## Background
An operator of small-parts assembly lines builds its own stations and pays for their repairs. It needs an electric slide table: a compact single-axis actuator whose table travels out over the front of its body. It places and presses workpieces, lying flat or standing upright.

## Goals
- Stroke 100 mm, speed 150 mm/s, acceleration 5 m/s².
- Payload 12 kg lying or 4 kg upright, with its centre of mass anywhere within the table's fixing pattern.
- Press with 180 N at the front face, at up to 20 mm/s.
- Repeat within ±0.05 mm; lost motion 0.15 mm at most.
- Know its position after a power cut, with no battery to change.
- A fitter can move it by hand with a 4 mm hexagon key, and grease the drive without dismantling it.
- The plant's slim magnetic position switches, which need 2.5 mT, can be added outside.

## Constraints
- At most 285 mm long (retracted) and 140 mm wide without cables; table top 70 mm above the base; at most 4 kg.
- Machine bed: M8 bolts from below at 44 mm pitch along the slide, spacing across free; two 5 mm pins 88 mm apart.
- Tooling on top: six M5 screws, 70 mm apart along and 23 mm across, with 4 mm pins. Tooling in front: two M6 screws 35 mm apart.
- Supply 24 V DC, 74 W at peak. The controller is separate.
- Dry indoor use, with dust and fine swarf.
- 1,200 a year, at a works cost of 650 euros or less with motor and cables.
- The maker is a precision machining shop with hand assembly. No single tool may cost more than 10,000 euros.

---

## Which load sizes what

The moving parts will weigh about 0.9 kg.

- Pressing: 180 N, slowly. This sets the motor's low-speed torque.
- Lying: 12.9 kg × 5 m/s² = 65 N at full speed.
- Upright: 4.9 kg × (9.8 + 5) m/s² = 73 N at full speed.
- Reach: 12 kg over the front threads at full stroke. This sets the guide.

## Five choices made at the limits

| Question | Taken | Rejected | Why it loses |
|---|---|---|---|
| Motor position | beside the body, belt at the rear | in line | 23 end plate + 200 body + 70 motor = 293 mm before any coupling; the limit is 285 |
| Guide | table is its own rail, over a fixed ball block | catalogue 12 mm miniature rail | 13 mm high on a seat at 53, it leaves 4 mm of table for the M5 threads |
| Screw | ball screw, 90% efficient | sliding screw, about 50% | 0.39 N·m × 0.95 × 0.5 × 2π / 8 mm = 145 N, short of 180 |
| Lead | 8 mm | 12 mm | 0.39 × 0.855 × 2π / 12 mm = 175 N before drag |
| Body | aluminium, about 0.9 kg | steel, about 2.6 kg | the product would weigh about 5 kg |

## Fitting a screw and a guide under 70 mm

The screw axis lies 27 mm above the base in a 28 mm bore. The guide block sits at 53, the balls run at 60, the table's channel has its roof at 64 and the lands are at 70.

On the centre line only 11 mm of metal lies under the bore, and an M8 tap drill needs 13. The bed threads therefore stand in two rows, 30 mm apart.

## Keeping the load up at full reach

The block is 64 mm long and sits near the front, centred 41.5 mm behind the body's face. At full stroke the front threads are 133.5 mm from its centre: 12 × 9.81 × 0.1335 = 15.7 N·m. Acceleration adds 12 × 5 × 0.043 = 2.6 N·m, with the load's centre at the table's top.

Two rows of 20 loaded 3 mm balls share this. The end balls take about 41 N from these moments, 3 N of direct weight and 2 N from a load 11.5 mm off the centre line. At 45° contact that is about 65 N. I estimate 1,850 MPa in the arch, a little over half of what dents a race at 54 HRC.

Table and block are 420 stainless, induction hardened and ground. Each pair is gauged and gets balls graded for 0.002 mm of preload. The table is 190 mm long, so at the front stop it still covers the rear scraper by 4 mm.

## From motor to end plate

The motor turns the screw 1:1. The nut pushes a piston, hollow rod and socket, and these push the end plate, which pulls the table out.

- **Thrust:** 0.39 N·m × 0.855 × 2π / 8 mm = 262 N. Less about 27 N of drag, 235 N remain for the required 180. I rate the drive's peak at 215 N.
- **Pressing upward:** 48 N of load and moving parts come on top, and 215 − 48 = 167 N would fall short of 180. The 0.39 N·m comes from sine-driven phases of 2 A peak. For this work, at up to 20 mm/s, the controller is set to 2.15 A: 262 × 2.15 / 2 = 282 N. Less 27 N of drag, 48 N of weight and the same 20 N in reserve, 187 N remain. The motor is rated for 2 A in both phases at once, or 8 W for each ohm of a winding; 2.15 A peak makes 4.6 W.
- **Speed:** 150 / 8 × 60 = 1,125 rpm, where the motor has 0.23 N·m left. With rotor and screw, the lying load asks for about 0.18 and the upright load about 0.19.
- **Bearings:** two 608s take the thrust, one for each direction. For so small a bearing the usual axial limit is a quarter of the catalogue static rating of about 1.3 kN, or 325 N; the motor's 262 N, and its 282 N when pressing upward, stay below it. The rotor's part of a hit at an end stop comes on top: by the estimates below, up to 0.08 / 0.23 × 750 = about 260 N, which with the motor's thrust exceeds 325 N. Before release the bearings must be made larger, or their maker asked whether so rare a hit may pass the limit; the hit itself is still to be tested.
- **Structure:** pressing at the M6 threads, 22 mm above the screw, gives 180 × 0.022 = 4 N·m, which the guide carries. The two M5 screws between end plate and table sit 4.4 mm below the top of the joint face and hold this moment with about 4,000 / 4.4 = 900 N between them. The lower end plate, 45 × 10 mm, sees 180 × 13.5 / 750 = 3.2 MPa at its step.

The rod screw has 0.5 mm of play each way in the end plate and is tightened last, so the rod doesn't fight the guide.

The bought motor is a 42 mm stepper with a battery-less multi-turn encoder. A rolled screw and this catalogue motor serve the cost aim better than a ground screw and a separate encoder.

## A stop at each end

Urethane bumpers act 1 mm past each end of the stroke. The lying load at full speed carries 12.9 × 0.15² / 2 = 0.15 J, or about 0.23 J with rotor and screw. I estimate 0.8 mm of squeeze and under 750 N. The end plate stands 2 mm off the body at zero, so 0.2 mm remains.

## Belt, motor and cables

Two 24-tooth pulleys and a stock 192 mm belt of 3 mm pitch give a centre distance of (192 − 72) / 2 = 60 mm. The motor plate slides 1 mm each way to tension the belt. The belt clears the case screws' heads by 2.2 mm.

Two cables, for phases and encoder, leave through the motor lid; none runs to the table. Their plugs differ, so the 24 V phases cannot be plugged into the 5 V encoder. A bolted grommet passes a pull of up to about 200 N to the lid.

## Pieces, materials and processes

| Pieces | Material | Process | What it asks of the shape |
|---|---|---|---|
| Body, motor housing | 6063-T6 | extruded, end-machined, anodised | constant section |
| Table, guide block | 420 stainless | milled, hardened, ground; table nickel plated | wheel run-out at the race roots |
| End plate, belt case, rear plate, motor lid | 6061-T6 | milled from flat bar, anodised | two set-ups |
| Piston, rod cover, bearing holder, pulleys | 6061-T6 | turned; some milled or drilled | bearing and sleeve fits cut in one chucking |
| Rod | 304 tube | turned, polished | stock bore |
| Socket, origin stopper | 11SMnPb30 | turned, nickel plated | spanner flats |
| Bearing retainer; spacer; guide ring | brass C360; 303; acetal | turned; retainer also broached and nickel plated | simple rings |
| Guide covers, return guides | acetal | injection moulded | draft, cored walls |
| Scrapers; cap; boot; grommet halves | NBR; silicone; TPE; PA6 | moulded | beads of cap and boot must strip out; draft on the grommet |
| Bumpers; table plugs | TPU | cut from tube; punched from sheet | plain ring; plain disc |
| Motor plate; scraper plates; pulley flange | DC01; 304; 5052-H32 | laser cut | flat |
| Retaining wires | 304 | bent | hooks at both ends |

A die-casting tool for the belt case would break the tooling limit, so the case is milled. Extrusion gives the body its bore, flank grooves and guide seat without milling a solid bar.

## Dust, grease, switches and the hand key

Nitrile scrapers close both ends of the guide. Urethane plugs close the table's two access holes; each sits on a step, so it can't be pushed down onto the guide block. At full stroke an M5 screw in the body's top lies open; behind it is the bare ball screw, ready for grease. A silicone cap at the rear covers a 4 mm hexagon socket in the screw's tail. A ring magnet on the piston works switches in the body's round flank grooves.

## Assembly and service

1. Fill the guide block with balls, pin and screw it to the body, slide the table on and press in its plugs.
2. Build bearings, screw, piston and rod as one unit, and screw it in from the rear.
3. Fit rod cover and end plate.
4. Fit belt case, screw pulley, motor and belt; set the tension.
5. Fit housing, plugs, grommet, lid, rear plate and cap.

The belt is reached by taking off the rear plate. With the table retracted, two holes in it give access to the guide's screws; a pointed tool lifts out their plugs. Wires keep the loaded balls in when the table comes off.

## Check against the brief

- Stroke: met, 100 mm plus 1 mm at each end.
- Speed and acceleration: met by calculation for both payloads, with about a sixth of the torque spare upright; to be tested.
- Payload: met by estimate at the farthest threads, for a load centred at the table's top. Taller loads add moment and are to be tested. The arch form must be gauged on the first pieces.
- Thrust: met lying, with a peak of 215 N. Met by calculation when pressing upward with the 4 kg load, at 2.15 A: 282 − 27 − 48 − 20 = 187 N remain; to be tested.
- Repeatability and lost motion: to be tested. Belt and screw lie outside the encoder's measurement.
- Position after a power cut, hand key, greasing: met without a brake; with one, the hand key is still to be checked.
- Switches: estimated 2.9 mT; to be tested.
- Size: met without a brake, 255 × 125 mm against 285 × 140, top at 70.
- Mass: met, 3.3 kg of the 4 allowed; the brake will add to it.
- Bed and tooling interfaces: met, with M8 threads at 44 mm pitch and a 5 mm pin hole and slot 88 mm apart below, six M5 at 70 × 23 mm on top and two M6 35 mm apart in front. The table's M5 threads are 6 mm deep, and a longer screw can hit the guide block 0.5 mm below. The table's 4 mm pin hole and slot are blind, 4.5 mm deep from the lands, and the tooling's pins must be shorter than that.
- Supply: 24 V met. Sine-driven phases of 2 A peak draw at most 2.83 × 24 = 68 W before controller losses, and the 2.15 A for pressing upward at most 3.04 × 24 = 73 W; the 74 W is to be tested.
- Dust: scrapers fitted; to be tested. The rod cover has a gap, not a seal. Open through holes in the table would let swarf into the guide's channel where no tooling covers them, so the access holes are plugged and the pin holes blind. Six M5 × 5 set screws are to come in the box, but aren't in the model's parts list yet: any thread left unused gets one, flush with the land and with thread locker.
- Volume and tooling: the processes suit 1,200 a year, with only small dies and moulds; tools not costed.
- Cost: not costed. Extrusions, rolled screw and catalogue motor serve it. Prices for all pieces and hours must be summed against the 650 euros, and each tool quoted against its 10,000, before release.

The main danger is that there is no brake. Upright, the motor's current holds the load. Without power it sinks onto its bumper, slowly if the phases are shorted and freely if the plug is pulled. A free drop can bring (48 − 27) N × 0.1 m = 2.1 J, far more than the 0.23 J worked out for the bumper. If the table drops toward zero, the end plate then strikes the body: by the same estimate the bumper takes only about 0.23 × (1 / 0.8)² = 0.36 J in the 1 mm it has. Bumper and gap must be redesigned for such a drop before upright use, and then tested. Nobody may stand under it, even once there is a brake: if the belt breaks in motion, the load drops unseen by the motor's encoder. The machine's guard must cover the pinch between end plate and body.

Before release for upright use, the screw itself needs a spring-applied brake that closes at each standstill and when power fails. It must hold well over 48 N × 8 mm / 2π = 0.06 N·m; its room, its watts and the use of the hand key with it are to be worked out. The model doesn't have the brake yet.

design.py (build123d, millimetres) builds the pieces and their assembly, and ends with product, the parts list, where each made piece names the folder of its shop programs. Its other words: bodies: what moves as one, the first standing still; joins: how the copies of a body hold; joints: a tree, each at 0 in the pose drawn; stops: copies that meet at the end of a range; couples: gears, screws, belts and cables; cables: drawn only; order: each copy with the way it comes from, and how far; show: about six seconds of the product at work; stands: false if it is held, hung or bolted down; mounted: what a wall, door or bench holds; carries: the load of its use; yearly: how many are made in a year; spec: the ratings, loads, sizes and flows of such a product; drives: what moves each axis; tools: tool points with their payload; unit: two parts of one bought reducer or screw. Part 1 of 2:

FILE: design.py
"""Electric slide table: 100 mm stroke, parallel stepper motor, toothed belt, ball screw and recirculating ball guide."""
from math import cos, pi, radians, sin, sqrt

from build123d import *


# ---- Axes: x runs from the body's front face to the belt case, y toward the motor
STROKE, OVERTRAVEL = 100, 1
AXIS_Z = 27  # screw and motor above the base
MOTOR_Y = 60  # centre distance of the pulleys
LEAD_IN, SEAM = 0.5, 0.3  # chamfers of fits, and of the edges where the housing's pieces meet
PITCH = {2.5: 0.45, 3: 0.5, 4: 0.7, 5: 0.8, 6: 1, 8: 1.25}
TAP_DRILL = {2.5: 2.05, 3: 2.5, 4: 3.3, 5: 4.2, 6: 5, 8: 6.8}
CLEARANCE = {2.5: 2.7, 3: 3.4, 4: 4.5, 5: 5.5, 8: 9}
FINE = 1  # pitch of the ring threads and of the screw's tail
RELIEF_W = 2  # thread reliefs
SET_SCREW_L = 4

# ---- Body
BODY_L, BODY_W, BODY_H = 200, 46, 55.5
FOOT_H, ARCH_W, ARCH_H = 10.5, 19, 2
GROOVE_W, GROOVE_DEPTH = 3.5, 3
RIDGE_TOP = 16.5
BAND_R, BAND_Z = 22.5, (18.5, 39)
STRIP_Z = 41
SEAT_W, SEAT_Z = 29, 53  # channel for the guide block
BORE_D = 28  # bored H8
RECESS_D, RECESS_DEPTH = 41, 5.5
COVER_SCREWS = [(y, z) for y in (-12.2, 12.2) for z in (-12.2, 12.2)]
GREASE_X = 125  # at full stroke this M5 hole lies open, over the bare screw
CASE_SCREWS = [(y, z) for y in (-16, 16) for z in (-18, 18)]  # their heads stand clear of the belt
CASE_DOWEL = (8, -20)  # clocks the belt case
BASE_THREADS = [(34 + 44 * k, y) for k in range(4) for y in (-15, 15)]  # M8, in two rows because the rod lies on the centre line
BASE_DOWEL_D, BASE_DOWEL_DEPTH, BASE_DOWEL_X, BASE_SLOT_X, BASE_SLOT_L = 5, 5, 56, 144, 6  # for ISO 2338 pins, 5H9
BASE_TAP, SEAT_TAP, FRONT_TAP, REAR_TAP = 11, 8.5, 7.5, 10  # thread depths

# ---- Table
TABLE_X, TABLE_L, TABLE_W = -2, 190, 45  # at the origin stop the end plate is still 1 off the body: the bumper's travel
TABLE_Z, TABLE_TOP, TABLE_CHAMFER = 57, 70, 2
LAND_Y, LAND_H = (6, 16), 0.5
CHANNEL_W, ROOF_Z, ROOF_R = 29, 64, 1
SCORE_Z, SCORE_W, SCORE_DEPTH = 62, 0.8, 0.4
TABLE_THREADS = [(8 + 70 * k, y) for k in range(3) for y in (-11.5, 11.5)]  # M5
ACCESS_D, ACCESS_X = 9.5, [20.5 + 42 * k for k in range(2)]  # over the guide block's screws when the table is retracted
ACCESS_SEAT_D, ACCESS_PLUG_T, ACCESS_SQUEEZE = 11, 3, 0.2  # a urethane plug sits on the step, flush with the deck between the lands
DOWEL_D, TABLE_DOWEL_X, TABLE_SLOT_X, TABLE_SLOT_L = 4, TABLE_THREADS[0][0], TABLE_THREADS[2][0], 6
TABLE_PIN_DEPTH = 4.5  # from the lands; blind, to keep swarf out of the channel
TABLE_TAP = 10
TABLE_LEAD_IN = 0.8  # channel and races at the rear end, which goes over scrapers and balls first

# ---- End plate
PLATE_X, PLATE_THIN, PLATE_STEP_Z = -23, 10, 40.5
PLATE_TOP, PLATE_CHAMFER = TABLE_TOP - LAND_H, 1.5
PLATE_KNEE_Z, PLATE_TIP_W, PLATE_TIP_Z = 26, 18, 11.5
NOTCH_Y, NOTCH_Z, NOTCH_R, NOTCH_DEPTH = 12.5, 59.5, 4.5, 16
PLATE_SCREWS = [(y, 64.8) for y in (-17.8, 17.8)]
PLATE_THREADS, PLATE_TAP = [(y, 49) for y in (-17.5, 17.5)], 14  # M6
ROD_BORE_D, ROD_BORE_DEPTH = 14.5, 5.5  # the rod floats 0.5 each way until its screw is tightened

# ---- Ball guide
BLOCK_X, BLOCK_L, BLOCK_W, BLOCK_TOP = (ACCESS_X[0] + ACCESS_X[1]) / 2, 64, 27.8, 63.5
BLOCK_SCREWS, BLOCK_DOWELS = [x - BLOCK_X for x in ACCESS_X[:2]], [-10, 10]
BLOCK_BORE_D, BLOCK_BORE_DEPTH, BLOCK_BORE_R = 10, 5.5, 0.5
DOWEL_L, DOWEL_DRILL, DOWEL_SEAT_D = 10, 3.8, 3.98
BALL_D, BALL_Z, BALL_PITCH, BALL_WAY_D, BALL_MOUTH = 3, 60, 3.2, 3.3, 0.2
RACE_Y, TURN_R = 14.2, 3
TURN_Y, RETURN_Y = RACE_Y - TURN_R, RACE_Y - 2 * TURN_R
RACE_R = 0.52 * BALL_D  # gothic arches, touching each ball at four points under 45 degrees
PRELOAD = 0.002  # each table and block are gauged, and get the grade of balls that is so much too large for them
RACE_HOLLOW = 0.15  # each arc is ground so deep into the flank of a milled 90 degree vee
VEE = (BALL_D / 2 - RACE_HOLLOW) * sqrt(2)
RACE_RELIEF_W, RACE_RELIEF_DEPTH = 0.8, 0.5  # run-out for the grinding wheel
END_T, END_W, END_GAP, END_CORNER, END_CORE_DEPTH, DRAFT = 6.5, 28.4, 0.3, 0.6, 4.5, 0.6
END_SCREWS, END_TAP = [(y, -0.5) for y in (-3, 3)], 4
END_PINS, END_PIN_D, END_PIN_L = [(y, -4.5) for y in (-11.5, 11.5)], 2, 2.5
SCOOP_R, SCOOP_FROM = 1.35, 2.4
SPOOL_R, SPOOL_L = 2, 4.8
WIRE_D, WIRE_PLAY, WIRE_BEND_R, WIRE_SLOT_W, WIRE_SLOT_DEPTH = 0.6, 0.1, 1, 1.2, 1  # the retaining wire runs in a slot at the root of the table's race
WIRE_Y = RACE_Y + (BALL_D + WIRE_D) / 2 + WIRE_PLAY
HOOK_Y, HOOK_L, HOOK_GROOVE = 6.2, 2.3, 0.8
WIRE_L = BLOCK_L + 2 * (END_T - HOOK_GROOVE) + WIRE_D
SCRAPER_PLATE_T, SCRAPER_PLATE_GAP = 0.5, 0.6
SCRAPER_W, SCRAPER_T, SCRAPER_H = 1.3, 0.8, 2.3  # the bonded bead, and the height of its lip
SCRAPER_LIP, SCRAPER_SQUEEZE = 1, 0.1  # the lip leans outward and wipes with its edge; the table folds it back with about 2 N

# ---- Rolled ball screw 12 x 8, bought with its nut and a machined end, and its bearings
SCREW_D, LEAD, TRACK_PITCH_D, TRACK_R = 12, 8, 12.4, 1.25
SCREW_X, THREAD_L, NECK_D, SCREW_TIP_L, COLLAR_L = 22, 150, 9.6, 2, 5
BEARING_X, JOURNAL_D, BEARING_D, BEARING_W, SHIM_T = 182, 8, 22, 7, 0.1  # two 608; their inner rings are clamped face to face
INNER_END = BEARING_X + 2 * BEARING_W
OUTER_X, OUTER_END = BEARING_X - SHIM_T / 2, INNER_END + SHIM_T / 2  # the shim spreads the outer rings and takes up the axial play
JOURNAL_END, TAIL_NECK_D, TAIL_END = 213.5, 6.5, 226  # the tail is M8 x 1
DRIVE_AF, DRIVE_L = 4, 5  # manual drive: a socket for an ISO 2936 hexagon key
KEY_X, KEY_L, KEY_W, KEY_DEPTH, KEYWAY_TOP = 208, 8, 2, 1.2, 5  # DIN 6885
HOLDER_X, HOLDER_D, SPIGOT_D, SPIGOT_L, SPIGOT_AF, SLIP = 174, 34, 29, 4.5, 27, 0.04
HOLDER_M, HOLDER_NOSE, HOLDER_TAP, HOLDER_RELIEF = 30, 10, 12, 21.5  # it is screwed into the body, against its shoulder
HOLDER_SEAT = BODY_L - HOLDER_X - HOLDER_NOSE
RETAINER_M, RETAINER_L, RETAINER_AF = 24, 7, 14
STOPPER_D, STOPPER_T, STOPPER_NOSE, STOPPER_RELIEF, STOPPER_AF, SCREW_WAY_D = 22, 3.5, 7.5, 1.5, 20, 13
SPACER_D, SPACER_BORE = 12, 8.1

# ---- Rod, piston and nut
ROD_X, ROD_D, ROD_BORE, ROD_M, ROD_THREAD_L = -5, 22, 16, 18, 13  # bore and threads
NOSE_L, NOSE_NECK_D = 12, 16.5
SOCKET_D, SOCKET_L, SOCKET_AF, SOCKET_FLAT_L = 21, ROD_X - PLATE_X - PLATE_THIN, 19, 5
PISTON_D, PISTON_L, PISTON_SEAT_D, PISTON_THREAD_L, PISTON_BORE_L = 26.5, 20, 23, 8, 16.5
RING_D, RING_SEAT_L, MAGNET_RING_D, MAGNET_RING_L = 27.8, 10, 27, 3  # the magnet works optional switches in the body's grooves
RING_PLAY = 0.3  # end room of guide ring and magnet, so that the nut seats on the piston
RING_L = RING_SEAT_L - MAGNET_RING_L - RING_PLAY
NUT_D, NUT_L, NUT_M, NUT_NOSE_L, NUT_PILOT_D, NUT_PILOT_L, NUT_AF, NUT_FLAT_L = 26, 40, 20, 16, 18.5, 6.5, 24, 10  # screw-in ball nut
BUMPER_D, BUMPER_BORE, BUMPER_T = 26.5, 21.5, 5  # urethane of 90 Shore A, stretched over origin stopper and rod
NUT_X = HOLDER_X - BUMPER_T - OVERTRAVEL - NUT_L
PISTON_END = NUT_X + NUT_NOSE_L
PISTON_X = PISTON_END - PISTON_L
NUT_LOCK_X = NUT_X + 3
COVER_T, COVER_PLAY, COVER_BORE = 3.5, 0.3, 22.5
COVER_COLLAR_D, COVER_COLLAR_L = 26, 5
SLEEVE_END = PISTON_X - BUMPER_T - STROKE - OVERTRAVEL

# ---- Belt case and rear plate
CASE_Y, CASE_H, CASE_T, CASE_R = (-24.5, 100.5), 49, 21.5, 2.5
CASE_WALL, ROOM_Y, ROOM_H, ROOM_R, PULLEY_ROOM_D = 4, (-20.5, 92), 28, 4.5, 32
PULLEY_WAY_D, CASE_TAP = 30, 10
REAR_X, REAR_T, REAR_WALL = BODY_L + CASE_T, 8.5, 2.5
REAR_SCREWS = [(y, z) for y in (0, MOTOR_Y) for z in (-20, 20)]
REAR_NOTCH_W, REAR_NOTCH_DEPTH = 12, 4.5
CAP_HOLE_D, CAP_D, CAP_T = 8, 12, 2.2

# ---- Belt drive HTD 3M, 1:1
TEETH, BELT_PITCH, BELT_W, BELT_BACK = 24, 3, 6, 1.2
PULLEY_D = round(TEETH * BELT_PITCH / pi - 0.76, 2)
TOOTH_GAP_W, TOOTH_DEPTH, TOOTH_TIP_R = 2, 1.3, 0.3
PULLEY_X, PULLEY_W, FLANGE_D, FLANGE_T, FLANGE_BORE = 205, 7, 27, 1, 17
PULLEY_L = PULLEY_W + 2 * FLANGE_T
LIP_BORE, LIP_D, LIP_H = 15, 18, 0.5
HUB_D, HUB_L, HUB_SCREW_Z = 13, 5.5, -2.8

# ---- Motor, NEMA 17, bought with its battery-less absolute encoder
MOTOR_W, MOTOR_L, MOTOR_CORNER, MOTOR_PILOT_D, BELL_L = 42, 48, 4, 22, 9
MOTOR_SCREWS = [(y, z) for y in (-15.5, 15.5) for z in (-15.5, 15.5)]
SHAFT_D, SHAFT_FLAT, SHAFT_L, BACK_SHAFT_L, MOTOR_TAP = 5, 2, 20, 6, 5
MOUNT_T, MOUNT_W, MOUNT_EAR_H, MOUNT_SLIDE = 4, 60, 20, 1
MOUNT_SCREWS = [(y, z) for y in (-26, 26) for z in (-5.5, 5.5)]
COUNTERSINK_D = 6.72  # ISO 10642 M3
MOTOR_X = BODY_L - MOUNT_T
MOTOR_BACK = MOTOR_X - MOTOR_L
ENCODER_L, SOCKET_PROUD, PLUG_Y = 22, 2, 52
PHASE_HEADER, PHASE_PLUG, PLUG_DEPTH = (5.8, 12.4), (4.1, 10.7, 7.7), 5  # JST XH, four ways
ENCODER_HEADER, ENCODER_PLUG = (4.5, 11.9), (3.2, 10.7, 6.9)  # JST PH, five ways: the phases' plug doesn't fit its socket
PLUG_X = MOTOR_BACK - ENCODER_L - SOCKET_PROUD

# ---- Motor housing, lid and grommet
LID_X, LID_T, LID_CHAMFER = 95, 3, 1
HOUSING_X, HOUSING_Y, HOUSING_WALL = LID_X + LID_T, (24.5, CASE_Y[1]), 2.5
PORT_INSET = 5
PORTS = [(y, s * (CASE_H / 2 - PORT_INSET)) for y in (HOUSING_Y[0] + PORT_INSET, HOUSING_Y[1] - PORT_INSET) for s in (-1, 1)]
PORT_BOSS_D, PORT_SLIT, PORT_TAP, PORT_WELL_D, PORT_WELL_DEPTH = 8, 1.6, 11, 7.5, 4.5
CABLE_D, CABLE_Y, CABLE_Z = 6.5, 91.5, 6.5
GROMMET_W, GROMMET_H, GROMMET_T, GROMMET_R = 18, 29, 4, 5
GROMMET_NECK_W, GROMMET_NECK_H, GROMMET_BACK, GROMMET_PLAY = 12.4, 24, 2, 0.15
GRIP_D, GRIP_L, GRIP_W, GRIP_H = 5.7, 10, 8, 23  # behind the lid the bolted halves squeeze each sheath by 12%
GRIP_X = HOUSING_X + GROMMET_BACK + GRIP_L / 2
SHEATH_X, LEAD_D = GRIP_X + GRIP_L / 2 + 2, 3  # from the sheath's end the bundled cores go on

# ---- Connector boot: station, width, height, corner radius
BOOT_ROWS = [(0, 16.4, 8.8, 4.2), (16, 16.8, 9.2, 4.2), (53, 26.4, 23.8, 4.5), (90, 27.4, 24.8, 4.5)]
BOOT_WALL, BOOT_RIM, BOOT_RIM_L, BOOT_TURN = 1.4, 0.5, 4, 35
BOOT_AT = (80, 321.5, BOOT_ROWS[-1][2] / 2 + BOOT_RIM)
CONNECTOR_AT, CONNECTOR_L, BEAD_H, BEAD_L = 63, 21, 0.7, 3
CLAMP_Z, CLAMP_L, CLAMP_W, CLAMP_T, TONGUE_T, CLAMP_SCREWS = -12, 8, 21.4, 4.5, 6, (-8.3, 8.3)  # the connector's cable clamp
PAIR_Y = CABLE_D / 2 + 0.05  # the cables lie side by side in the boot
# The cables' loop: point, heading, slope
ENCODER_LOOP = [([47, 107, 32], 149, -0.03), ([10, 148, 28], 113, -0.07), ([5, 215, 23], 77, -0.07), ([39, 286, 17], 52, -0.08)]
MOTOR_LOOP = [([46, 109, 19], 143, -0.05), ([13, 156, 16], 109, -0.04), ([12, 225, 13.5], 74, -0.02), ([46, 285, 12.5], 49, 0)]

FROM_FLOOR = (Align.CENTER, Align.CENTER, Align.MIN)
FROM_TOP = (Align.CENTER, Align.CENTER, Align.MAX)


# ---- Shared features
def axial(x, y=0, z=0, way=1):
    """Place for a piece whose own z runs along the product's x; y and z count from the screw axis."""
    return Plane((x, y, AXIS_Z + z), x_dir=(0, way, 0), z_dir=(way, 0, 0)).location


def drill_depth(size, depth):
    return round(depth + 1.6 * PITCH[size], 1)


def bore(d, depth):
    Cylinder(d / 2, depth, align=FROM_TOP, mode=Mode.SUBTRACT)


def lead_in(d, size=LEAD_IN):
    Cone(d / 2, d / 2 + size, size, align=FROM_TOP, mode=Mode.SUBTRACT)


def tapped(size, depth):
    bore(size, depth)
    bore(TAP_DRILL[size], drill_depth(size, depth))


def dowel_hole(d, depth):
    bore(d, depth)
    bore(DOWEL_DRILL, depth + 1)
    lead_in(d, 0.3)


def half_section(corners):
    """Sketch of a round piece from its corners (diameter, z)."""
    with BuildSketch(Plane.XZ) as section:
        with BuildLine():
            Polyline([(d / 2, z) for d, z in corners], close=True)
        make_face()
    return section.sketch


def ring_section(inner, outer, length, edge=0):
    if not edge:
        return half_section([(inner, 0), (outer, 0), (outer, length), (inner, length)])
    return half_section([(inner, edge), (inner + 2 * edge, 0), (outer - 2 * edge, 0), (outer, edge), (outer, length - edge),
                         (outer - 2 * edge, length), (inner + 2 * edge, length), (inner, length - edge)])


def spanner_flats(across, z, length):
    with Locations((0, across, z), (0, -across, z)):
        Box(2 * across, across, length, align=FROM_FLOOR, mode=Mode.SUBTRACT)


def symmetric(half):
    """Sketch of an outline from the corners of its right half, bottom to top."""
    with BuildSketch() as outline:
        Polygon(*half, *[(-u, v) for u, v in reversed(half)], align=None)
    return outline.sketch


def case_outline(span):
    with BuildSketch() as outline:
        with Locations((sum(span) / 2, 0)):
            RectangleRounded(span[1] - span[0], CASE_H, CASE_R)
    return outline.sketch


def rims(part):
    """The outer edges of both end faces."""
    faces = part.faces().sort_by(Axis.Z)
    return faces[0].outer_wire().edges() + faces[-1].outer_wire().edges()


# ---- Body, table and end plate
def body_section():
    side, groove_y = BODY_W / 2, BODY_W / 2 - GROOVE_DEPTH + GROOVE_W / 2
    low, high = [(sqrt(BAND_R**2 - (z - AXIS_Z) ** 2), z) for z in BAND_Z]
    with BuildSketch() as section:
        with BuildLine():
            FilletPolyline((0, ARCH_H), (ARCH_W / 2, ARCH_H), (ARCH_W / 2, 0), radius=1.5)
            Line((ARCH_W / 2, 0), (side, 0))
            FilletPolyline((side, 0), (side, FOOT_H), (groove_y, FOOT_H), radius=0.4)
            ThreePointArc((groove_y, FOOT_H), (side - GROOVE_DEPTH, FOOT_H + GROOVE_W / 2), (groove_y, FOOT_H + GROOVE_W))
            FilletPolyline((groove_y, FOOT_H + GROOVE_W), (side, FOOT_H + GROOVE_W), (side, RIDGE_TOP), low, radius=0.4)
            ThreePointArc(low, (BAND_R, AXIS_Z), high)
            FilletPolyline(high, (high[0], STRIP_Z), (side, STRIP_Z), (side, BODY_H), (SEAT_W / 2, BODY_H), (SEAT_W / 2, SEAT_Z), radius=0.5)
            Polyline((SEAT_W / 2, SEAT_Z), (0, SEAT_Z), (0, ARCH_H))
        make_face()
        mirror(about=Plane.YZ)
        with Locations((0, AXIS_Z)):
            Circle(BORE_D / 2, mode=Mode.SUBTRACT)
    return section.sketch


def make_body():
    with BuildPart() as body:
        extrude(Plane.YZ * body_section(), BODY_L, dir=(1, 0, 0))
        # Recess for the rod cover
        with Locations(axial(0, way=-1)):
            bore(RECESS_D, RECESS_DEPTH)
            lead_in(RECESS_D, SEAM)
        with Locations(axial(RECESS_DEPTH, way=-1)):
            lead_in(BORE_D)
        with Locations([axial(RECESS_DEPTH, y, z, -1) for y, z in COVER_SCREWS]):
            tapped(3, FRONT_TAP)
        # Seat H7 and thread for the bearing holder
        with Locations(axial(BODY_L)):
            bore(HOLDER_D, HOLDER_SEAT)
            bore(HOLDER_M, HOLDER_SEAT + HOLDER_TAP)
            bore(HOLDER_M - FINE, HOLDER_SEAT + HOLDER_TAP + RELIEF_W)
            lead_in(HOLDER_D)
        with Locations([axial(BODY_L, y, z) for y, z in CASE_SCREWS]):
            tapped(4, REAR_TAP)
        with Locations(axial(BODY_L, *CASE_DOWEL)):
            dowel_hole(DOWEL_SEAT_D, DOWEL_L / 2)
        # Guide block's screws and dowels
        with Locations([(BLOCK_X + x, 0, SEAT_Z) for x in BLOCK_SCREWS]):
            tapped(5, SEAT_TAP)
        with Locations([(BLOCK_X + x, 0, SEAT_Z) for x in BLOCK_DOWELS]):
            dowel_hole(DOWEL_SEAT_D, DOWEL_L / 2)
        # Grease hole
        with Locations((GREASE_X, 0, SEAT_Z)):
            bore(5, SEAT_TAP)
            bore(TAP_DRILL[5], SEAT_Z - AXIS_Z)
        # Base
        with Locations([Location((x, y, 0), (180, 0, 0)) for x, y in BASE_THREADS]):
            tapped(8, BASE_TAP)
        with BuildSketch(Plane.XY.offset(ARCH_H)):
            with Locations((BASE_DOWEL_X, 0)):
                Circle(BASE_DOWEL_D / 2)
            with Locations((BASE_SLOT_X, 0)):
                SlotOverall(BASE_SLOT_L, BASE_DOWEL_D)
        extrude(amount=BASE_DOWEL_DEPTH, mode=Mode.SUBTRACT)
    return body.part


def races(z, relief_w, relief_depth):
    """Four arcs round each loaded ball row, two for the block and two for the table, with a relief at the roots."""
    offset = RACE_R - (BALL_D - PRELOAD) / 2
    with BuildSketch() as arches:
        Circle(BALL_D)
        for centre in PolarLocations(offset, 4, 45).locations:
            with Locations(centre):
                Circle(RACE_R, mode=Mode.INTERSECT)
        RegularPolygon(VEE, 4)
        Rectangle(BALL_D + 2 * relief_depth, relief_w)
    with BuildSketch(Plane.YZ) as both:
        with Locations((-RACE_Y, z), (RACE_Y, z)):
            add(arches.sketch)
    return both.sketch


def make_table():
    side, deck = TABLE_W / 2, TABLE_TOP - LAND_H
    with BuildPart() as table:
        with BuildSketch(Plane.YZ.offset(TABLE_X)):
            add(symmetric([(side, TABLE_Z), (side, deck - TABLE_CHAMFER), (side - TABLE_CHAMFER, deck), (LAND_Y[1], deck),
                           (LAND_Y[1], TABLE_TOP), (LAND_Y[0], TABLE_TOP), (LAND_Y[0], deck)]))
            with Locations((0, TABLE_Z)):
                RectangleRounded(CHANNEL_W, 2 * (ROOF_Z - TABLE_Z), ROOF_R, mode=Mode.SUBTRACT)
            with Locations((-side, SCORE_Z), (side, SCORE_Z)):
                Rectangle(2 * SCORE_DEPTH, SCORE_W, mode=Mode.SUBTRACT)
        extrude(amount=TABLE_L)
        mouth = table.edges().group_by(Axis.X)[-1].filter_by_position(Axis.Y, -CHANNEL_W / 2, CHANNEL_W / 2)
        chamfer(mouth.filter_by_position(Axis.Z, TABLE_Z, ROOF_Z), TABLE_LEAD_IN)
        extrude(races(BALL_Z, WIRE_SLOT_W, WIRE_SLOT_DEPTH), TABLE_L, both=True, mode=Mode.SUBTRACT)
        with Locations([axial(TABLE_X + TABLE_L, y, BALL_Z - AXIS_Z) for y in (-RACE_Y, RACE_Y)]):
            lead_in(BALL_D - 1, TABLE_LEAD_IN + 0.5)
        with BuildSketch(Plane.XY.offset(TABLE_TOP)):
            with Locations([(x, 0) for x in ACCESS_X]):
                Circle(ACCESS_D / 2)
            with Locations(TABLE_THREADS):
                Circle(5 / 2)
        extrude(amount=ROOF_Z - TABLE_TOP, mode=Mode.SUBTRACT)
        with Locations([(x, 0, deck) for x in ACCESS_X]):
            bore(ACCESS_SEAT_D, ACCESS_PLUG_T)
        with BuildSketch(Plane.XY.offset(TABLE_TOP)):
            with Locations((TABLE_DOWEL_X, 0)):
                Circle(DOWEL_D / 2)
            with Locations((TABLE_SLOT_X, 0)):
                SlotOverall(TABLE_SLOT_L, DOWEL_D)
        extrude(amount=-TABLE_PIN_DEPTH, mode=Mode.SUBTRACT)
        with Locations([axial(TABLE_X, y, z - AXIS_Z, -1) for y, z in PLATE_SCREWS]):
            tapped(5, TABLE_TAP)
    return table.part


def make_table_plug():
    with BuildPart() as plug:
        Cylinder((ACCESS_SEAT_D + ACCESS_SQUEEZE) / 2, ACCESS_PLUG_T, align=FROM_FLOOR)
    return plug.part


def end_plate_outline():
    side = TABLE_W / 2
    return symmetric([(PLATE_TIP_W / 2, PLATE_TIP_Z), (side, PLATE_KNEE_Z), (side, PLATE_TOP - PLATE_CHAMFER), (side - PLATE_CHAMFER, PLATE_TOP)])


def end_plate_notches():
    with BuildSketch() as notches:
        with Locations((NOTCH_Y, NOTCH_Z)):
            RectangleRounded(4 * NOTCH_R, 4 * NOTCH_R, NOTCH_R, align=Align.MIN)
        mirror(about=Plane.YZ)
    return notches.sketch


def make_end_plate():
    thick = TABLE_X - PLATE_X
    with BuildPart() as plate:
        extrude(end_plate_outline(), thick)
        with Locations((0, PLATE_STEP_Z, PLATE_THIN)):
            Box(TABLE_W, PLATE_STEP_Z, thick, align=(Align.CENTER, Align.MAX, Align.MIN), mode=Mode.SUBTRACT)
        extrude(end_plate_notches(), NOTCH_DEPTH, dir=(0, 0, 1), mode=Mode.SUBTRACT)
        chamfer(rims(plate), SEAM)
        with Locations(PLATE_SCREWS):
            Hole(CLEARANCE[5] / 2)
        with Locations([Location((y, z, 0), (180, 0, 0)) for y, z in PLATE_THREADS]):
            tapped(6, PLATE_TAP)
            lead_in(6)
        with Locations(Location((0, AXIS_Z, 0), (180, 0, 0))):
            CounterBoreHole(CLEARANCE[8] / 2, ROD_BORE_D / 2, ROD_BORE_DEPTH)
            lead_in(ROD_BORE_D)
    return plate.part


# ---- Ball guide; its pieces have their origin at the height of the balls
def make_guide_block():
    top, bottom = BLOCK_TOP - BALL_Z, SEAT_Z - BALL_Z
    with BuildPart() as block:
        with Locations((0, 0, bottom)):
            Box(BLOCK_L, BLOCK_W, top - bottom, align=FROM_FLOOR)
        extrude(races(0, RACE_RELIEF_W, RACE_RELIEF_DEPTH), BLOCK_L, both=True, mode=Mode.SUBTRACT)
        with BuildSketch(Plane.YZ):
            with Locations((-RETURN_Y, 0), (RETURN_Y, 0)):
                Circle(BALL_WAY_D / 2)
        extrude(amount=BLOCK_L, both=True, mode=Mode.SUBTRACT)
        with Locations([axial(way * BLOCK_L / 2, y, -AXIS_Z, way) for y in (-RETURN_Y, RETURN_Y) for way in (-1, 1)]):
            lead_in(BALL_WAY_D, BALL_MOUTH)
        with Locations([(x, 0, top) for x in BLOCK_SCREWS]):
            CounterBoreHole(CLEARANCE[5] / 2, BLOCK_BORE_D / 2, BLOCK_BORE_DEPTH)
        fillet(block.edges(Select.LAST).filter_by(GeomType.CIRCLE).group_by(SortBy.RADIUS)[-1].group_by(Axis.Z)[0], BLOCK_BORE_R)
        with Locations([Location((x, 0, bottom), (180, 0, 0)) for x in BLOCK_DOWELS]):
            Hole((DOWEL_D + SLIP) / 2)
            lead_in(DOWEL_D + SLIP, 0.3)
        with Locations([axial(way * BLOCK_L / 2, y, z - AXIS_Z, way) for y, z in END_SCREWS for way in (-1, 1)]):
            tapped(2.5, END_TAP)
        with Locations([axial(way * BLOCK_L / 2, y, z - AXIS_Z, way) for y, z in END_PINS for way in (-1, 1)]):
            bore(END_PIN_D, END_PIN_L + 1)
            lead_in(END_PIN_D, 0.3)
    return block.part


def cover_recesses():
    """In the cover's outer face, under the scraper plate: grooves for the retaining wires' hooks, and a core behind each pin."""
    with BuildSketch(Plane.XZ) as grooves:
        with Locations(((WIRE_Y + HOOK_Y) / 2, END_T)):
            Rectangle(WIRE_Y - HOOK_Y + 1.4, HOOK_L + HOOK_GROOVE, align=(Align.CENTER, Align.MAX))
            with Locations((0, -HOOK_GROOVE)):
                RectangleRounded(WIRE_Y - HOOK_Y - WIRE_D, END_T, WIRE_BEND_R, align=(Align.CENTER, Align.MAX), mode=Mode.SUBTRACT)
        mirror(about=Plane.YZ)
    with BuildPart() as room:
        extrude(grooves.sketch, HOOK_GROOVE / 2, both=True)
        with Locations([(y, z, END_T) for y, z in END_PINS]):
            Cone(END_PIN_D / 2, END_PIN_D / 2 + 0.1, END_CORE_DEPTH, align=FROM_TOP)
    return room.part


def make_guide_cover():
    top, bottom, way = BLOCK_TOP - BALL_Z, SEAT_Z + END_GAP - BALL_Z, BALL_WAY_D / 2
    with BuildPart() as cover:
        extrude(symmetric([(END_W / 2, bottom), (END_W / 2, top - END_CORNER), (END_W / 2 - END_CORNER, top)]), END_T, taper=-DRAFT)
        # Scoops that reach into the table's races and lift the balls out
        with Locations([(y, 0, END_T) for y in (-RACE_Y, RACE_Y)]):
            Cone(SCOOP_R - 0.05, SCOOP_R, END_T - SCOOP_FROM, align=FROM_TOP)
        # Pins that keep the turns in line with the block's races and passages
        with Locations(END_PINS):
            Cylinder((END_PIN_D - SLIP) / 2, END_PIN_L, align=FROM_TOP)
        chamfer(cover.edges().group_by(Axis.Z)[0], 0.3)
        # Outer walls of the two turns, and seats for the return guides
        for y in (-TURN_Y, TURN_Y):
            with BuildSketch():
                with Locations((y, 0)):
                    SlotCenterToCenter(2 * TURN_R, 2 * way)
                    Rectangle(2 * SPOOL_R + 0.1, SPOOL_L + 0.2)
                split(bisect_by=Plane.YZ.offset(y))
            revolve(axis=Axis((y, 0, 0), (0, 1, 0)), mode=Mode.SUBTRACT)
        # Core
        with BuildSketch():
            with Locations((0, END_PINS[0][1])):
                SlotOverall(18, 2)
        extrude(amount=END_CORE_DEPTH, taper=1, mode=Mode.SUBTRACT)
        add(cover_recesses(), mode=Mode.SUBTRACT)
        with Locations(END_SCREWS):
            Hole(CLEARANCE[2.5] / 2)
    return cover.part


def make_return_guide():
    with BuildPart() as guide:
        with BuildSketch():
            Rectangle(SPOOL_R, SPOOL_L, align=(Align.MIN, Align.CENTER))
            with Locations((TURN_R, 0)):
                Circle(BALL_WAY_D / 2, mode=Mode.SUBTRACT)
        revolve(axis=-Axis.Y, revolution_arc=180)
    return guide.part


def make_retaining_wire():
    """Keeps a loaded row in the block's race when the table is off; it is sprung over both covers."""
    end, leg = WIRE_L / 2, HOOK_Y - WIRE_Y
    with BuildPart() as wire:
        with BuildLine() as path:
            FilletPolyline((HOOK_L - end, leg), (-end, leg), (-end, 0), (end, 0), (end, leg), (end - HOOK_L, leg), radius=WIRE_BEND_R)
        with BuildSketch(Plane(path.line @ 0, z_dir=path.line % 0)):
            Circle(WIRE_D / 2)
        sweep()
    return wire.part


def scraper_outline(gap, z=0, tongues=True):
    """The table's channel, with a tongue for each race, less a gap at the roof and sides."""
    side = CHANNEL_W / 2 - gap
    with BuildSketch(Plane.XY.offset(z)) as outline:
        add(symmetric([(side, SEAT_Z + END_GAP - BALL_Z), (side, ROOF_Z - BALL_Z - gap)]))
        fillet(outline.vertices().group_by(Axis.Y)[-1], ROOF_R)
        if tongues:
            with PolarLocations(-min(side, RACE_Y), 2):
                Circle(BALL_D / 2 - gap)
    return outline.sketch


def scraper_room():
    lip = [(SCRAPER_PLATE_GAP + SCRAPER_LIP, SCRAPER_T), (SCRAPER_LIP - SCRAPER_SQUEEZE, SCRAPER_H)]
    with BuildPart() as room:
        extrude(scraper_outline(SCRAPER_PLATE_GAP + SCRAPER_W, tongues=False), SCRAPER_T)
        loft([scraper_outline(gap, z, tongues=False) for gap, z in lip], ruled=True)
    return room.part


def make_scraper():
    """A nitrile bead with a folding lip, bonded to the rim of its plate; the screws bear on bare steel."""
    with BuildPart() as scraper:
        extrude(scraper_outline(SCRAPER_PLATE_GAP), SCRAPER_T)
        loft([scraper_outline(SCRAPER_PLATE_GAP, SCRAPER_T), scraper_outline(-SCRAPER_SQUEEZE, SCRAPER_H)], ruled=True)
        add(scraper_room(), mode=Mode.SUBTRACT)
    return scraper.part


def make_scraper_plate():
    with BuildPart() as plate:
        extrude(scraper_outline(SCRAPER_PLATE_GAP), SCRAPER_PLATE_T)
        with Locations(END_SCREWS):
            Hole(CLEARANCE[2.5] / 2)
    return plate.part


def ball_places():
    """Centres of the loaded rows, the return rows, the front turns and the rear turns."""
    count = round(BLOCK_L / BALL_PITCH)
    rows = [[(BLOCK_X + (k - (count - 1) / 2) * BALL_PITCH, y, BALL_Z) for k in range(count)] for y in (-RACE_Y, RACE_Y, -RETURN_Y, RETURN_Y)]
    turns = [[(BLOCK_X + way * (BLOCK_L / 2 + TURN_R * cos(radians(a))), y + TURN_R * sin(radians(a)), BALL_Z)
              for y in (-TURN_Y, TURN_Y) for a in (-61, 0, 61)] for way in (-1, 1)]
    return rows + turns


# ---- Screw drive
def ball_track(length):
    """Right-hand rolled shaft: its cross-section makes one turn in each lead."""
    half = sqrt(TRACK_R**2 - ((TRACK_PITCH_D - SCREW_D) / 2) ** 2)

    def point(z):
        r = TRACK_PITCH_D / 2 - sqrt(TRACK_R**2 - z**2)
        return r * cos(2 * pi * z / LEAD), r * sin(2 * pi * z / LEAD)

    with BuildSketch() as section:
        with BuildLine():
            Spline([point(half * sin(radians(a))) for a in range(-90, 91, 15)])
            ThreePointArc(point(half), (-SCREW_D / 2, 0), point(-half))
        make_face()
    return Solid.extrude_linear_with_rotation(section.face(), (0, 0, 0), (0, 0, length), 360 * length / LEAD)


def make_ball_screw():
    shoulder, journal, end = BEARING_X - SCREW_X, JOURNAL_END - SCREW_X, TAIL_END - SCREW_X
    with BuildPart() as screw:
        Cone(NECK_D / 2 - 1, NECK_D / 2, SCREW_TIP_L, align=FROM_FLOOR)
        with Locations((0, 0, SCREW_TIP_L)):
            add(ball_track(THREAD_L - SCREW_TIP_L))
        revolve(half_section([(0, THREAD_L), (NECK_D, THREAD_L), (NECK_D, shoulder - COLLAR_L), (SCREW_D, shoulder - COLLAR_L), (SCREW_D, shoulder),
                              (JOURNAL_D, shoulder), (JOURNAL_D, journal - LEAD_IN), (JOURNAL_D - 2 * LEAD_IN, journal), (TAIL_NECK_D, journal),
                              (TAIL_NECK_D, journal + RELIEF_W), (JOURNAL_D, journal + RELIEF_W), (JOURNAL_D, end - 0.7), (JOURNAL_D - 1.4, end),
                              (0, end)]))
        hex_socket(DRIVE_AF, end, DRIVE_L)
        with BuildSketch(Plane((0, JOURNAL_D / 2 - KEY_DEPTH, KEY_X - SCREW_X), x_dir=(0, 0, 1), z_dir=(0, 1, 0))):
            SlotOverall(KEY_L, KEY_W)
        extrude(amount=KEY_W, mode=Mode.SUBTRACT)
    return screw.part


def make_ball_nut():
    with BuildPart() as nut:  # its balls, returns and wipers stay undrawn
        revolve(half_section([(SCREW_D + SLIP, 0), (NUT_PILOT_D - 1, 0), (NUT_PILOT_D - SLIP, LEAD_IN), (NUT_PILOT_D - SLIP, NUT_PILOT_L),
                              (NUT_M, NUT_PILOT_L + 0.7), (NUT_M, NUT_NOSE_L - RELIEF_W), (NUT_PILOT_D, NUT_NOSE_L - RELIEF_W),
                              (NUT_PILOT_D, NUT_NOSE_L), (NUT_D, NUT_NOSE_L), (NUT_D, NUT_L), (SCREW_D + SLIP, NUT_L)]))
        spanner_flats(NUT_AF, (NUT_NOSE_L + NUT_L - NUT_FLAT_L) / 2, NUT_FLAT_L)
    return nut.part


def make_piston():
    seat, thread, floor = PISTON_L - RING_SEAT_L, PISTON_L - PISTON_THREAD_L, PISTON_L - PISTON_BORE_L
    with BuildPart() as piston:
        revolve(half_section([(SCREW_WAY_D, -NOSE_L), (ROD_M - 1.4, -NOSE_L), (ROD_M, 0.7 - NOSE_L), (ROD_M, -RELIEF_W), (NOSE_NECK_D, -RELIEF_W),
                              (NOSE_NECK_D, 0), (PISTON_D - 0.6, 0), (PISTON_D, 0.3), (PISTON_D, seat), (PISTON_SEAT_D - 0.1, seat),
                              (PISTON_SEAT_D - 0.1, PISTON_L - LEAD_IN), (PISTON_SEAT_D - 1.1, PISTON_L), (NUT_M, PISTON_L), (NUT_M, thread),
                              (NUT_M + 0.3, thread), (NUT_M + 0.3, thread - RELIEF_W), (NUT_PILOT_D, thread - RELIEF_W), (NUT_PILOT_D, floor),
                              (SCREW_WAY_D, floor)]))
        with Locations(Location((0, PISTON_D / 2, NUT_LOCK_X - PISTON_X), (-90, 0, 0))):
            bore(3, PISTON_D / 2)
    return piston.part


def make_bumper():
    with BuildPart() as bumper:
        revolve(ring_section(BUMPER_BORE, BUMPER_D, BUMPER_T))
    return bumper.part


def make_guide_ring():
    with BuildPart() as ring:
        revolve(ring_section(PISTON_SEAT_D, RING_D, RING_L, LEAD_IN))
    return ring.part


def make_rod():
    length = PISTON_X - ROD_X
    with BuildPart() as rod:
        revolve(half_section([(ROD_M, 0), (ROD_D - 1, 0), (ROD_D, LEAD_IN), (ROD_D, length / 2), (ROD_BORE, length / 2),
                              (ROD_BORE, ROD_THREAD_L + RELIEF_W), (ROD_M + 0.3, ROD_THREAD_L + RELIEF_W), (ROD_M + 0.3, ROD_THREAD_L),
                              (ROD_M, ROD_THREAD_L)]))
        mirror(about=Plane.XY.offset(length / 2))
    return rod.part


def make_socket():
    head = SOCKET_L
    with BuildPart() as socket:
        revolve(half_section([(8, 0), (SOCKET_D - 1, 0), (SOCKET_D, LEAD_IN), (SOCKET_D, head),
                              (NOSE_NECK_D, head), (NOSE_NECK_D, head + RELIEF_W), (ROD_M, head + RELIEF_W), (ROD_M, head + NOSE_L - 0.7),
                              (ROD_M - 1.4, head + NOSE_L), (8, head + NOSE_L)]))
        spanner_flats(SOCKET_AF, 0, SOCKET_FLAT_L)
    return socket.part


def make_rod_cover():
    """Closes the body's front with a dust collar round the rod; its sleeve meets the bumper 1 past full stroke."""
    end, nose, sleeve, flange = SLEEVE_END - RECESS_DEPTH, -COVER_T - COVER_COLLAR_L, BORE_D - 2 * SLIP, RECESS_D - COVER_PLAY
    with BuildPart() as cover:
        revolve(half_section([(COVER_BORE, nose), (COVER_COLLAR_D - 1, nose), (COVER_COLLAR_D, nose + LEAD_IN), (COVER_COLLAR_D, -COVER_T),
                              (flange, -COVER_T), (flange, 0), (sleeve, 0), (sleeve, end - LEAD_IN), (sleeve - 1, end), (COVER_BORE + 0.6, end),
                              (COVER_BORE, end - 0.3)]))
        with Locations(COVER_SCREWS):
            bore(CLEARANCE[3], COVER_T)
    return cover.part


def make_bearing_holder():
    floor, relief, end = OUTER_X - HOLDER_X, HOLDER_RELIEF, BODY_L + CASE_WALL - HOLDER_X
    step, outer, spigot, neck = end - SPIGOT_L, HOLDER_D - SLIP, SPIGOT_D - SLIP, HOLDER_M - 1.5 * FINE
    with BuildPart() as holder:
        revolve(half_section([(ROD_M, 0), (HOLDER_M - 1.4, 0), (HOLDER_M, 0.7), (HOLDER_M, HOLDER_NOSE - RELIEF_W), (neck, HOLDER_NOSE - RELIEF_W),
                              (neck, HOLDER_NOSE), (outer - 1, HOLDER_NOSE), (outer, HOLDER_NOSE + LEAD_IN), (outer, step), (spigot, step),
                              (spigot, end - LEAD_IN), (spigot - 1, end),
                              (RETAINER_M, end), (RETAINER_M, relief + RELIEF_W), (RETAINER_M + 0.3, relief + RELIEF_W), (RETAINER_M + 0.3, relief),
                              (BEARING_D + 1, relief), (BEARING_D, relief - LEAD_IN), (BEARING_D, floor), (ROD_M, floor)]))
        spanner_flats(SPIGOT_AF, end - CASE_WALL, CASE_WALL)
    return holder.part


def make_bearing_retainer():
    with BuildPart() as retainer:
        Cylinder(RETAINER_M / 2, RETAINER_L, align=FROM_FLOOR)
        chamfer(retainer.edges().filter_by(GeomType.CIRCLE), 0.7)
        with BuildSketch():
            RegularPolygon(RETAINER_AF / 2, 6, major_radius=False)
        extrude(amount=RETAINER_L, mode=Mode.SUBTRACT)
    return retainer.part


def make_origin_stopper():
    with BuildPart() as stopper:
        revolve(half_section([(SCREW_WAY_D, -STOPPER_T), (STOPPER_D - 1, -STOPPER_T), (STOPPER_D, LEAD_IN - STOPPER_T), (STOPPER_D, 0),
                              (NOSE_NECK_D, 0), (NOSE_NECK_D, STOPPER_RELIEF),
                              (ROD_M, STOPPER_RELIEF), (ROD_M, STOPPER_NOSE - LEAD_IN), (ROD_M - 1, STOPPER_NOSE), (SCREW_WAY_D, STOPPER_NOSE)]))
        spanner_flats(STOPPER_AF, -STOPPER_T, STOPPER_T)
    return stopper.part


def make_spacer():
    with BuildPart() as spacer:
        revolve(ring_section(SPACER_BORE, SPACER_D, PULLEY_X - HUB_L - INNER_END, 0.3))
    return spacer.part


# ---- Belt drive
def pulley(bore_d, width):
    """Toothed pulley with a hub and one turned flange."""
    with BuildPart() as wheel:
        revolve(half_section([(bore_d, 0.3 - HUB_L), (bore_d + 0.6, -HUB_L), (HUB_D, -HUB_L), (HUB_D, 0), (FLANGE_D, 0), (FLANGE_D, FLANGE_T),
                              (bore_d, FLANGE_T)]))
        with BuildSketch(Plane.XY.offset(FLANGE_T)) as teeth:
            Circle(PULLEY_D / 2)
            with PolarLocations(PULLEY_D / 2 - TOOTH_DEPTH + TOOTH_GAP_W / 2, TEETH):
                Circle(TOOTH_GAP_W / 2, mode=Mode.SUBTRACT)
            fillet(teeth.vertices(), TOOTH_TIP_R)
            Circle(bore_d / 2, mode=Mode.SUBTRACT)
        extrude(amount=width)
    return wheel.part


def make_screw_pulley():
    """Open at the back: the belt is looped round the motor pulley and slides on here."""
    with BuildPart() as wheel:
        add(pulley(JOURNAL_D, PULLEY_L - FLANGE_T))
        Box(KEY_W, KEYWAY_TOP, 2 * PULLEY_L, align=(Align.CENTER, Align.MIN, Align.CENTER), mode=Mode.SUBTRACT)
    return wheel.part


def make_motor_pulley(lip_d=LIP_D, lip_h=LIP_H):
    """Guides the belt between two flanges; the lip is staked over the second."""
    face = FLANGE_T + PULLEY_W
    with BuildPart() as wheel:
        add(pulley(SHAFT_D, PULLEY_W))
        revolve(Pos(0, 0, face) * ring_section(SHAFT_D, FLANGE_BORE, FLANGE_T))
        revolve(Pos(0, 0, PULLEY_L) * ring_section(LIP_BORE, lip_d, lip_h))
        with Locations(Location((0, HUB_D / 2, HUB_SCREW_Z), (-90, 0, 0)), Location((HUB_D / 2, 0, HUB_SCREW_Z), (0, 90, 0))):
            bore(3, HUB_D / 2)
    return wheel.part


def make_pulley_flange():
    with BuildPart() as flange:
        revolve(ring_section(FLANGE_BORE + 0.2, FLANGE_D, FLANGE_T))
    return flange.part


def make_belt():
    tooth_r, tooth_h = 0.85, 1.15
    with BuildPart() as belt:
        with BuildSketch():
            with Locations((MOTOR_Y / 2, 0)):
                SlotCenterToCenter(MOTOR_Y, PULLEY_D + 2 * BELT_BACK)
                SlotCenterToCenter(MOTOR_Y, PULLEY_D, mode=Mode.SUBTRACT)
                with GridLocations(BELT_PITCH, PULLEY_D, MOTOR_Y // BELT_PITCH - 1, 2):
                    SlotOverall(2 * tooth_h, 2 * tooth_r, rotation=90)
            for y, start in ((0, 90), (MOTOR_Y, -90)):
                with Locations((y, 0)), PolarLocations(PULLEY_D / 2, TEETH // 2 + 1, start, 180, endpoint=True):
                    SlotOverall(2 * tooth_h, 2 * tooth_r)
        extrude(amount=BELT_W)
    return belt.part


def belt_room():
    with BuildSketch() as room:
        with Locations((sum(ROOM_Y) / 2, 0)):
            RectangleRounded(ROOM_Y[1] - ROOM_Y[0], ROOM_H, ROOM_R)
        with Locations((0, 0), (MOTOR_Y, 0)):
            Circle(PULLEY_ROOM_D / 2)
        for y, z in CASE_SCREWS[1::2]:  # wells for the screw heads
            with Locations((y, 0)):
                SlotCenterToCenter(2 * z, 2 * ROOM_R, rotation=90)
    return room.sketch


def tension_slots():
    """With the rear plate off, the motor slides in these to tension the belt."""
    with BuildSketch() as slots:
        with Locations([(MOTOR_Y + y, z) for y, z in MOUNT_SCREWS]):
            SlotCenterToCenter(2 * MOUNT_SLIDE, CLEARANCE[3])
    return slots.sketch


def make_belt_case():
    with BuildPart() as case:
        extrude(case_outline(CASE_Y), CASE_T)
        chamfer(rims(case), SEAM)
        extrude(Pos(0, 0, CASE_WALL) * belt_room(), CASE_T, mode=Mode.SUBTRACT)
        for y, d in ((0, SPIGOT_D), (MOTOR_Y, PULLEY_WAY_D)):
            with Locations(Location((y, 0, 0), (180, 0, 0))):
                bore(d, CASE_WALL)
                lead_in(d)
        with Locations([(y, z, CASE_WALL) for y, z in CASE_SCREWS]):
            bore(CLEARANCE[4], CASE_WALL)
        extrude(tension_slots(), CASE_WALL, mode=Mode.SUBTRACT)
        with Locations([(y, z, CASE_T) for y, z in PORTS]):
            CounterBoreHole(CLEARANCE[4] / 2, PORT_WELL_D / 2, PORT_WELL_DEPTH)
        with Locations(Location((*CASE_DOWEL, 0), (180, 0, 0))):
            dowel_hole(DOWEL_D + SLIP, DOWEL_L / 2 + 0.5)
        with Locations([(y, z, CASE_T) for y, z in REAR_SCREWS]):
            tapped(4, CASE_TAP)
    return case.part


def rear_notches():
    with BuildSketch() as notches:
        with Locations([(y, z + z / abs(z) * REAR_NOTCH_W / 2) for y, z in REAR_SCREWS]):
            RectangleRounded(REAR_NOTCH_W, REAR_NOTCH_W + 7.6, 3.5)
    return notches.sketch


def rear_room():
    with BuildSketch() as room:
        with Locations((sum(ROOM_Y) / 2, 0)):
            RectangleRounded(ROOM_Y[1] - ROOM_Y[0], ROOM_H, 2 * ROOM_R)
    return room.sketch


def make_rear_plate():
    with BuildPart() as plate:
        extrude(case_outline(CASE_Y), REAR_T)
        chamfer(rims(plate), SEAM)
        extrude(rear_room(), REAR_T - REAR_WALL, mode=Mode.SUBTRACT)
        extrude(Pos(0, 0, REAR_T) * rear_notches(), -REAR_NOTCH_DEPTH, mode=Mode.SUBTRACT)
        with Locations(REAR_SCREWS):
            Hole(CLEARANCE[4] / 2)
        Hole(CAP_HOLE_D / 2)
    return plate.part


def make_cap():
    with BuildPart() as cap:
        revolve(half_section([(0, 0), (5, 0), (5.2, -REAR_WALL - 1), (CAP_HOLE_D - 0.4, -REAR_WALL - 1), (CAP_HOLE_D + 0.8, -REAR_WALL - 0.2),
                              (CAP_HOLE_D + 0.8, -REAR_WALL), (CAP_HOLE_D, -REAR_WALL), (CAP_HOLE_D, 0), (CAP_D, 0), (CAP_D, CAP_T), (0, CAP_T)]))
        fillet(cap.edges().sort_by(Axis.Z)[-1], 1)
    return cap.part


# ---- Motor and its housing
def motor_outline(corner):
    with BuildSketch() as outline:
        Rectangle(MOTOR_W, MOTOR_W)
        chamfer(outline.vertices(), corner)
    return outline.sketch


def plug_outline(size, play=0):
    with BuildSketch() as outline:
        Rectangle(size[0] + play, size[1] + play)
        with Locations((-size[0] / 2, 0)):
            Rectangle(0.8 + play, 4 + play)  # key
    return outline.sketch

def make_motor():
    """Stator with both end bells; the mounting face is z = 0."""
    with BuildPart() as motor:
        extrude(motor_outline(MOTOR_CORNER + 2), -MOTOR_L)
        extrude(motor_outline(MOTOR_CORNER), -BELL_L)
        extrude(Pos(0, 0, -MOTOR_L) * motor_outline(MOTOR_CORNER), BELL_L)
        Cylinder(MOTOR_PILOT_D / 2, 2, align=FROM_FLOOR)
        with Locations((0, 0, -MOTOR_L / 2)):
            Cylinder(11.2, 30, mode=Mode.SUBTRACT)
        Hole(SHAFT_D / 2 + 0.02)
        with Locations(MOTOR_SCREWS):
            bore(3, MOTOR_TAP)
    return motor.part


def make_motor_encoder():
    """The shielded encoder on the motor's rear bell, with the sockets for itself and for the phases."""
    y, sockets = PLUG_Y - MOTOR_Y, [(-CABLE_Z, PHASE_HEADER, PHASE_PLUG), (CABLE_Z, ENCODER_HEADER, ENCODER_PLUG)]
    with BuildPart() as encoder:
        extrude(motor_outline(MOTOR_CORNER), -ENCODER_L)
        chamfer(encoder.edges().group_by(Axis.Z)[0], 1)
        bore(SHAFT_D + 1, BACK_SHAFT_L + 1)
        for z, header, size in sockets:
            with Locations((y, z, -ENCODER_L)):
                Box(*header, SOCKET_PROUD, align=FROM_TOP)
            extrude(Pos(y, z, PLUG_X - MOTOR_BACK) * plug_outline(size, 0.1), PLUG_DEPTH, mode=Mode.SUBTRACT)
    return encoder.part


def make_motor_rotor():
    back = -MOTOR_L - BACK_SHAFT_L
    with BuildPart() as rotor:
        with Locations((0, 0, back)):
            Cylinder(SHAFT_D / 2 - 0.005, SHAFT_L - back, align=FROM_FLOOR)
        chamfer(rotor.edges().filter_by(GeomType.CIRCLE), 0.3)
        with Locations((0, 0, -MOTOR_L / 2)):
            Cylinder(11, 29.8)
        with Locations((0, SHAFT_FLAT + SHAFT_D / 2, MOUNT_T), (SHAFT_FLAT + SHAFT_D / 2, 0, MOUNT_T)):
            Box(SHAFT_D, SHAFT_D, SHAFT_L, align=FROM_FLOOR, mode=Mode.SUBTRACT)
    return rotor.part


def motor_plate_outline():
    with BuildSketch() as outline:
        Rectangle(MOTOR_W, MOTOR_W)
        Rectangle(MOUNT_W, MOUNT_EAR_H)
        fillet(outline.vertices(), 2)
        Circle(MOTOR_PILOT_D / 2 + 0.1, mode=Mode.SUBTRACT)
    return outline.sketch


def make_motor_plate():
    with BuildPart() as plate:
        extrude(motor_plate_outline(), MOUNT_T)
        with Locations([(y, z, MOUNT_T) for y, z in MOTOR_SCREWS]):
            CounterSinkHole(CLEARANCE[3] / 2, COUNTERSINK_D / 2, counter_sink_angle=90)
        with Locations(MOUNT_SCREWS):
            Hole(3 / 2)
    return plate.part


def housing_section():
    middle = sum(HOUSING_Y) / 2
    with BuildSketch() as room:
        with Locations((middle, 0)):
            Rectangle(HOUSING_Y[1] - HOUSING_Y[0] - 2 * HOUSING_WALL, CASE_H - 2 * HOUSING_WALL)
        with Locations(PORTS):
            Circle(PORT_BOSS_D / 2, mode=Mode.SUBTRACT)
        fillet([v for v in room.vertices() if all(abs(v.Y - z) > 0.1 for _, z in PORTS)], 1)
    with BuildSketch() as section:
        add(case_outline(HOUSING_Y))
        add(room.sketch, mode=Mode.SUBTRACT)
        for y, z in PORTS:  # screw ports, open to the inside
            with Locations((y, z)):
                Circle(TAP_DRILL[4] / 2, mode=Mode.SUBTRACT)
                inward = (45 if y < middle else 135) * (1 if z < 0 else -1)
                Rectangle(PORT_INSET, PORT_SLIT, rotation=inward, align=(Align.MIN, Align.CENTER), mode=Mode.SUBTRACT)
    return section.sketch


def make_motor_housing():
    length = BODY_L - HOUSING_X
    with BuildPart() as housing:
        extrude(housing_section(), length)
        chamfer(rims(housing), SEAM)
        with Locations([(y, z, end) for y, z in PORTS for end in (PORT_TAP, length)]):
            bore(4, PORT_TAP)
    return housing.part


def lid_slot():
    with BuildSketch() as slot:
        with Locations((CABLE_Y - GROMMET_NECK_W / 2, 0)):
            RectangleRounded(GROMMET_W + 2, GROMMET_NECK_H, 3.5, align=(Align.MIN, Align.CENTER))
    return slot.sketch


def make_motor_lid():
    with BuildPart() as lid:
        extrude(case_outline(HOUSING_Y), LID_T)
        chamfer(lid.edges().group_by(Axis.Z)[0], LID_CHAMFER)
        extrude(lid_slot(), LID_T, mode=Mode.SUBTRACT)
        with Locations(PORTS):
            Hole(CLEARANCE[4] / 2)
    return lid.part


def grommet_room():
    """The two cable ways, and a core between them."""
    back = LID_T + GROMMET_BACK
    with BuildPart() as room:
        section = half_section([(0, -GROMMET_T), (CABLE_D + 1, -GROMMET_T), (CABLE_D, 1.5 - GROMMET_T), (CABLE_D, back - 1), (GRIP_D, back),
                                (GRIP_D, back + GRIP_L - 1), (CABLE_D, back + GRIP_L), (0, back + GRIP_L)])
        revolve(Pos(0, CABLE_Z) * section, Axis((0, CABLE_Z, 0), (0, 0, 1)))
        mirror(about=Plane.XZ)
        with BuildSketch(Plane.YZ):
            with Locations((0, (back - GROMMET_T) / 2)):
                SlotOverall(back + GROMMET_T - 3, 3.4, rotation=90)
        extrude(amount=GROMMET_NECK_W / 2 - 2, taper=1)
    return room.part


def make_grommet_half():
    """Two halves are bolted shut round the cables and slide into the lid's slot, so that a pull ends at the lid."""
    with BuildPart() as half:
        with BuildSketch():
            RectangleRounded(GROMMET_W, GROMMET_H, GROMMET_R)
        extrude(amount=-GROMMET_T)
        fillet(half.edges().group_by(Axis.Z)[0], 1.5)
        with BuildSketch():
            RectangleRounded(GROMMET_NECK_W - GROMMET_PLAY, GROMMET_NECK_H - GROMMET_PLAY, 3.5)
        extrude(amount=LID_T + GROMMET_PLAY)
        with BuildSketch(Plane.XY.offset(LID_T + GROMMET_BACK)):
            RectangleRounded(2 * (HOUSING_Y[1] - HOUSING_WALL - CABLE_Y - GROMMET_PLAY), GROMMET_H, 2)
        extrude(amount=GROMMET_PLAY - GROMMET_BACK)
        with BuildSketch(Plane.XY.offset(LID_T + GROMMET_BACK)):
            RectangleRounded(GRIP_W, GRIP_H, 3)
        extrude(amount=GRIP_L)
        split(bisect_by=Plane.YZ)
        extrude(half.faces().sort_by(Axis.X)[0], GROMMET_W, dir=(1, 0, 0), taper=DRAFT, mode=Mode.INTERSECT)
        add(grommet_room(), mode=Mode.SUBTRACT)
        with Locations(Location((GRIP_W / 2, 0, GRIP_X - LID_X), (0, 90, 0))):
            bore(CLEARANCE[3], GRIP_W)
    return half.part


def make_plug(header, size):
    with BuildPart() as plug:
        extrude(plug_outline(size), PLUG_DEPTH)
        Box(*header, size[2] - PLUG_DEPTH, align=FROM_TOP)
    return plug.part


# ---- Connector
def boot_section(row, inset):
    z, width, height, radius = row
    with BuildSketch(Plane.XY.offset(z)) as section:
        RectangleRounded(width - 2 * inset, height - 2 * inset, radius - inset)
    return section.sketch
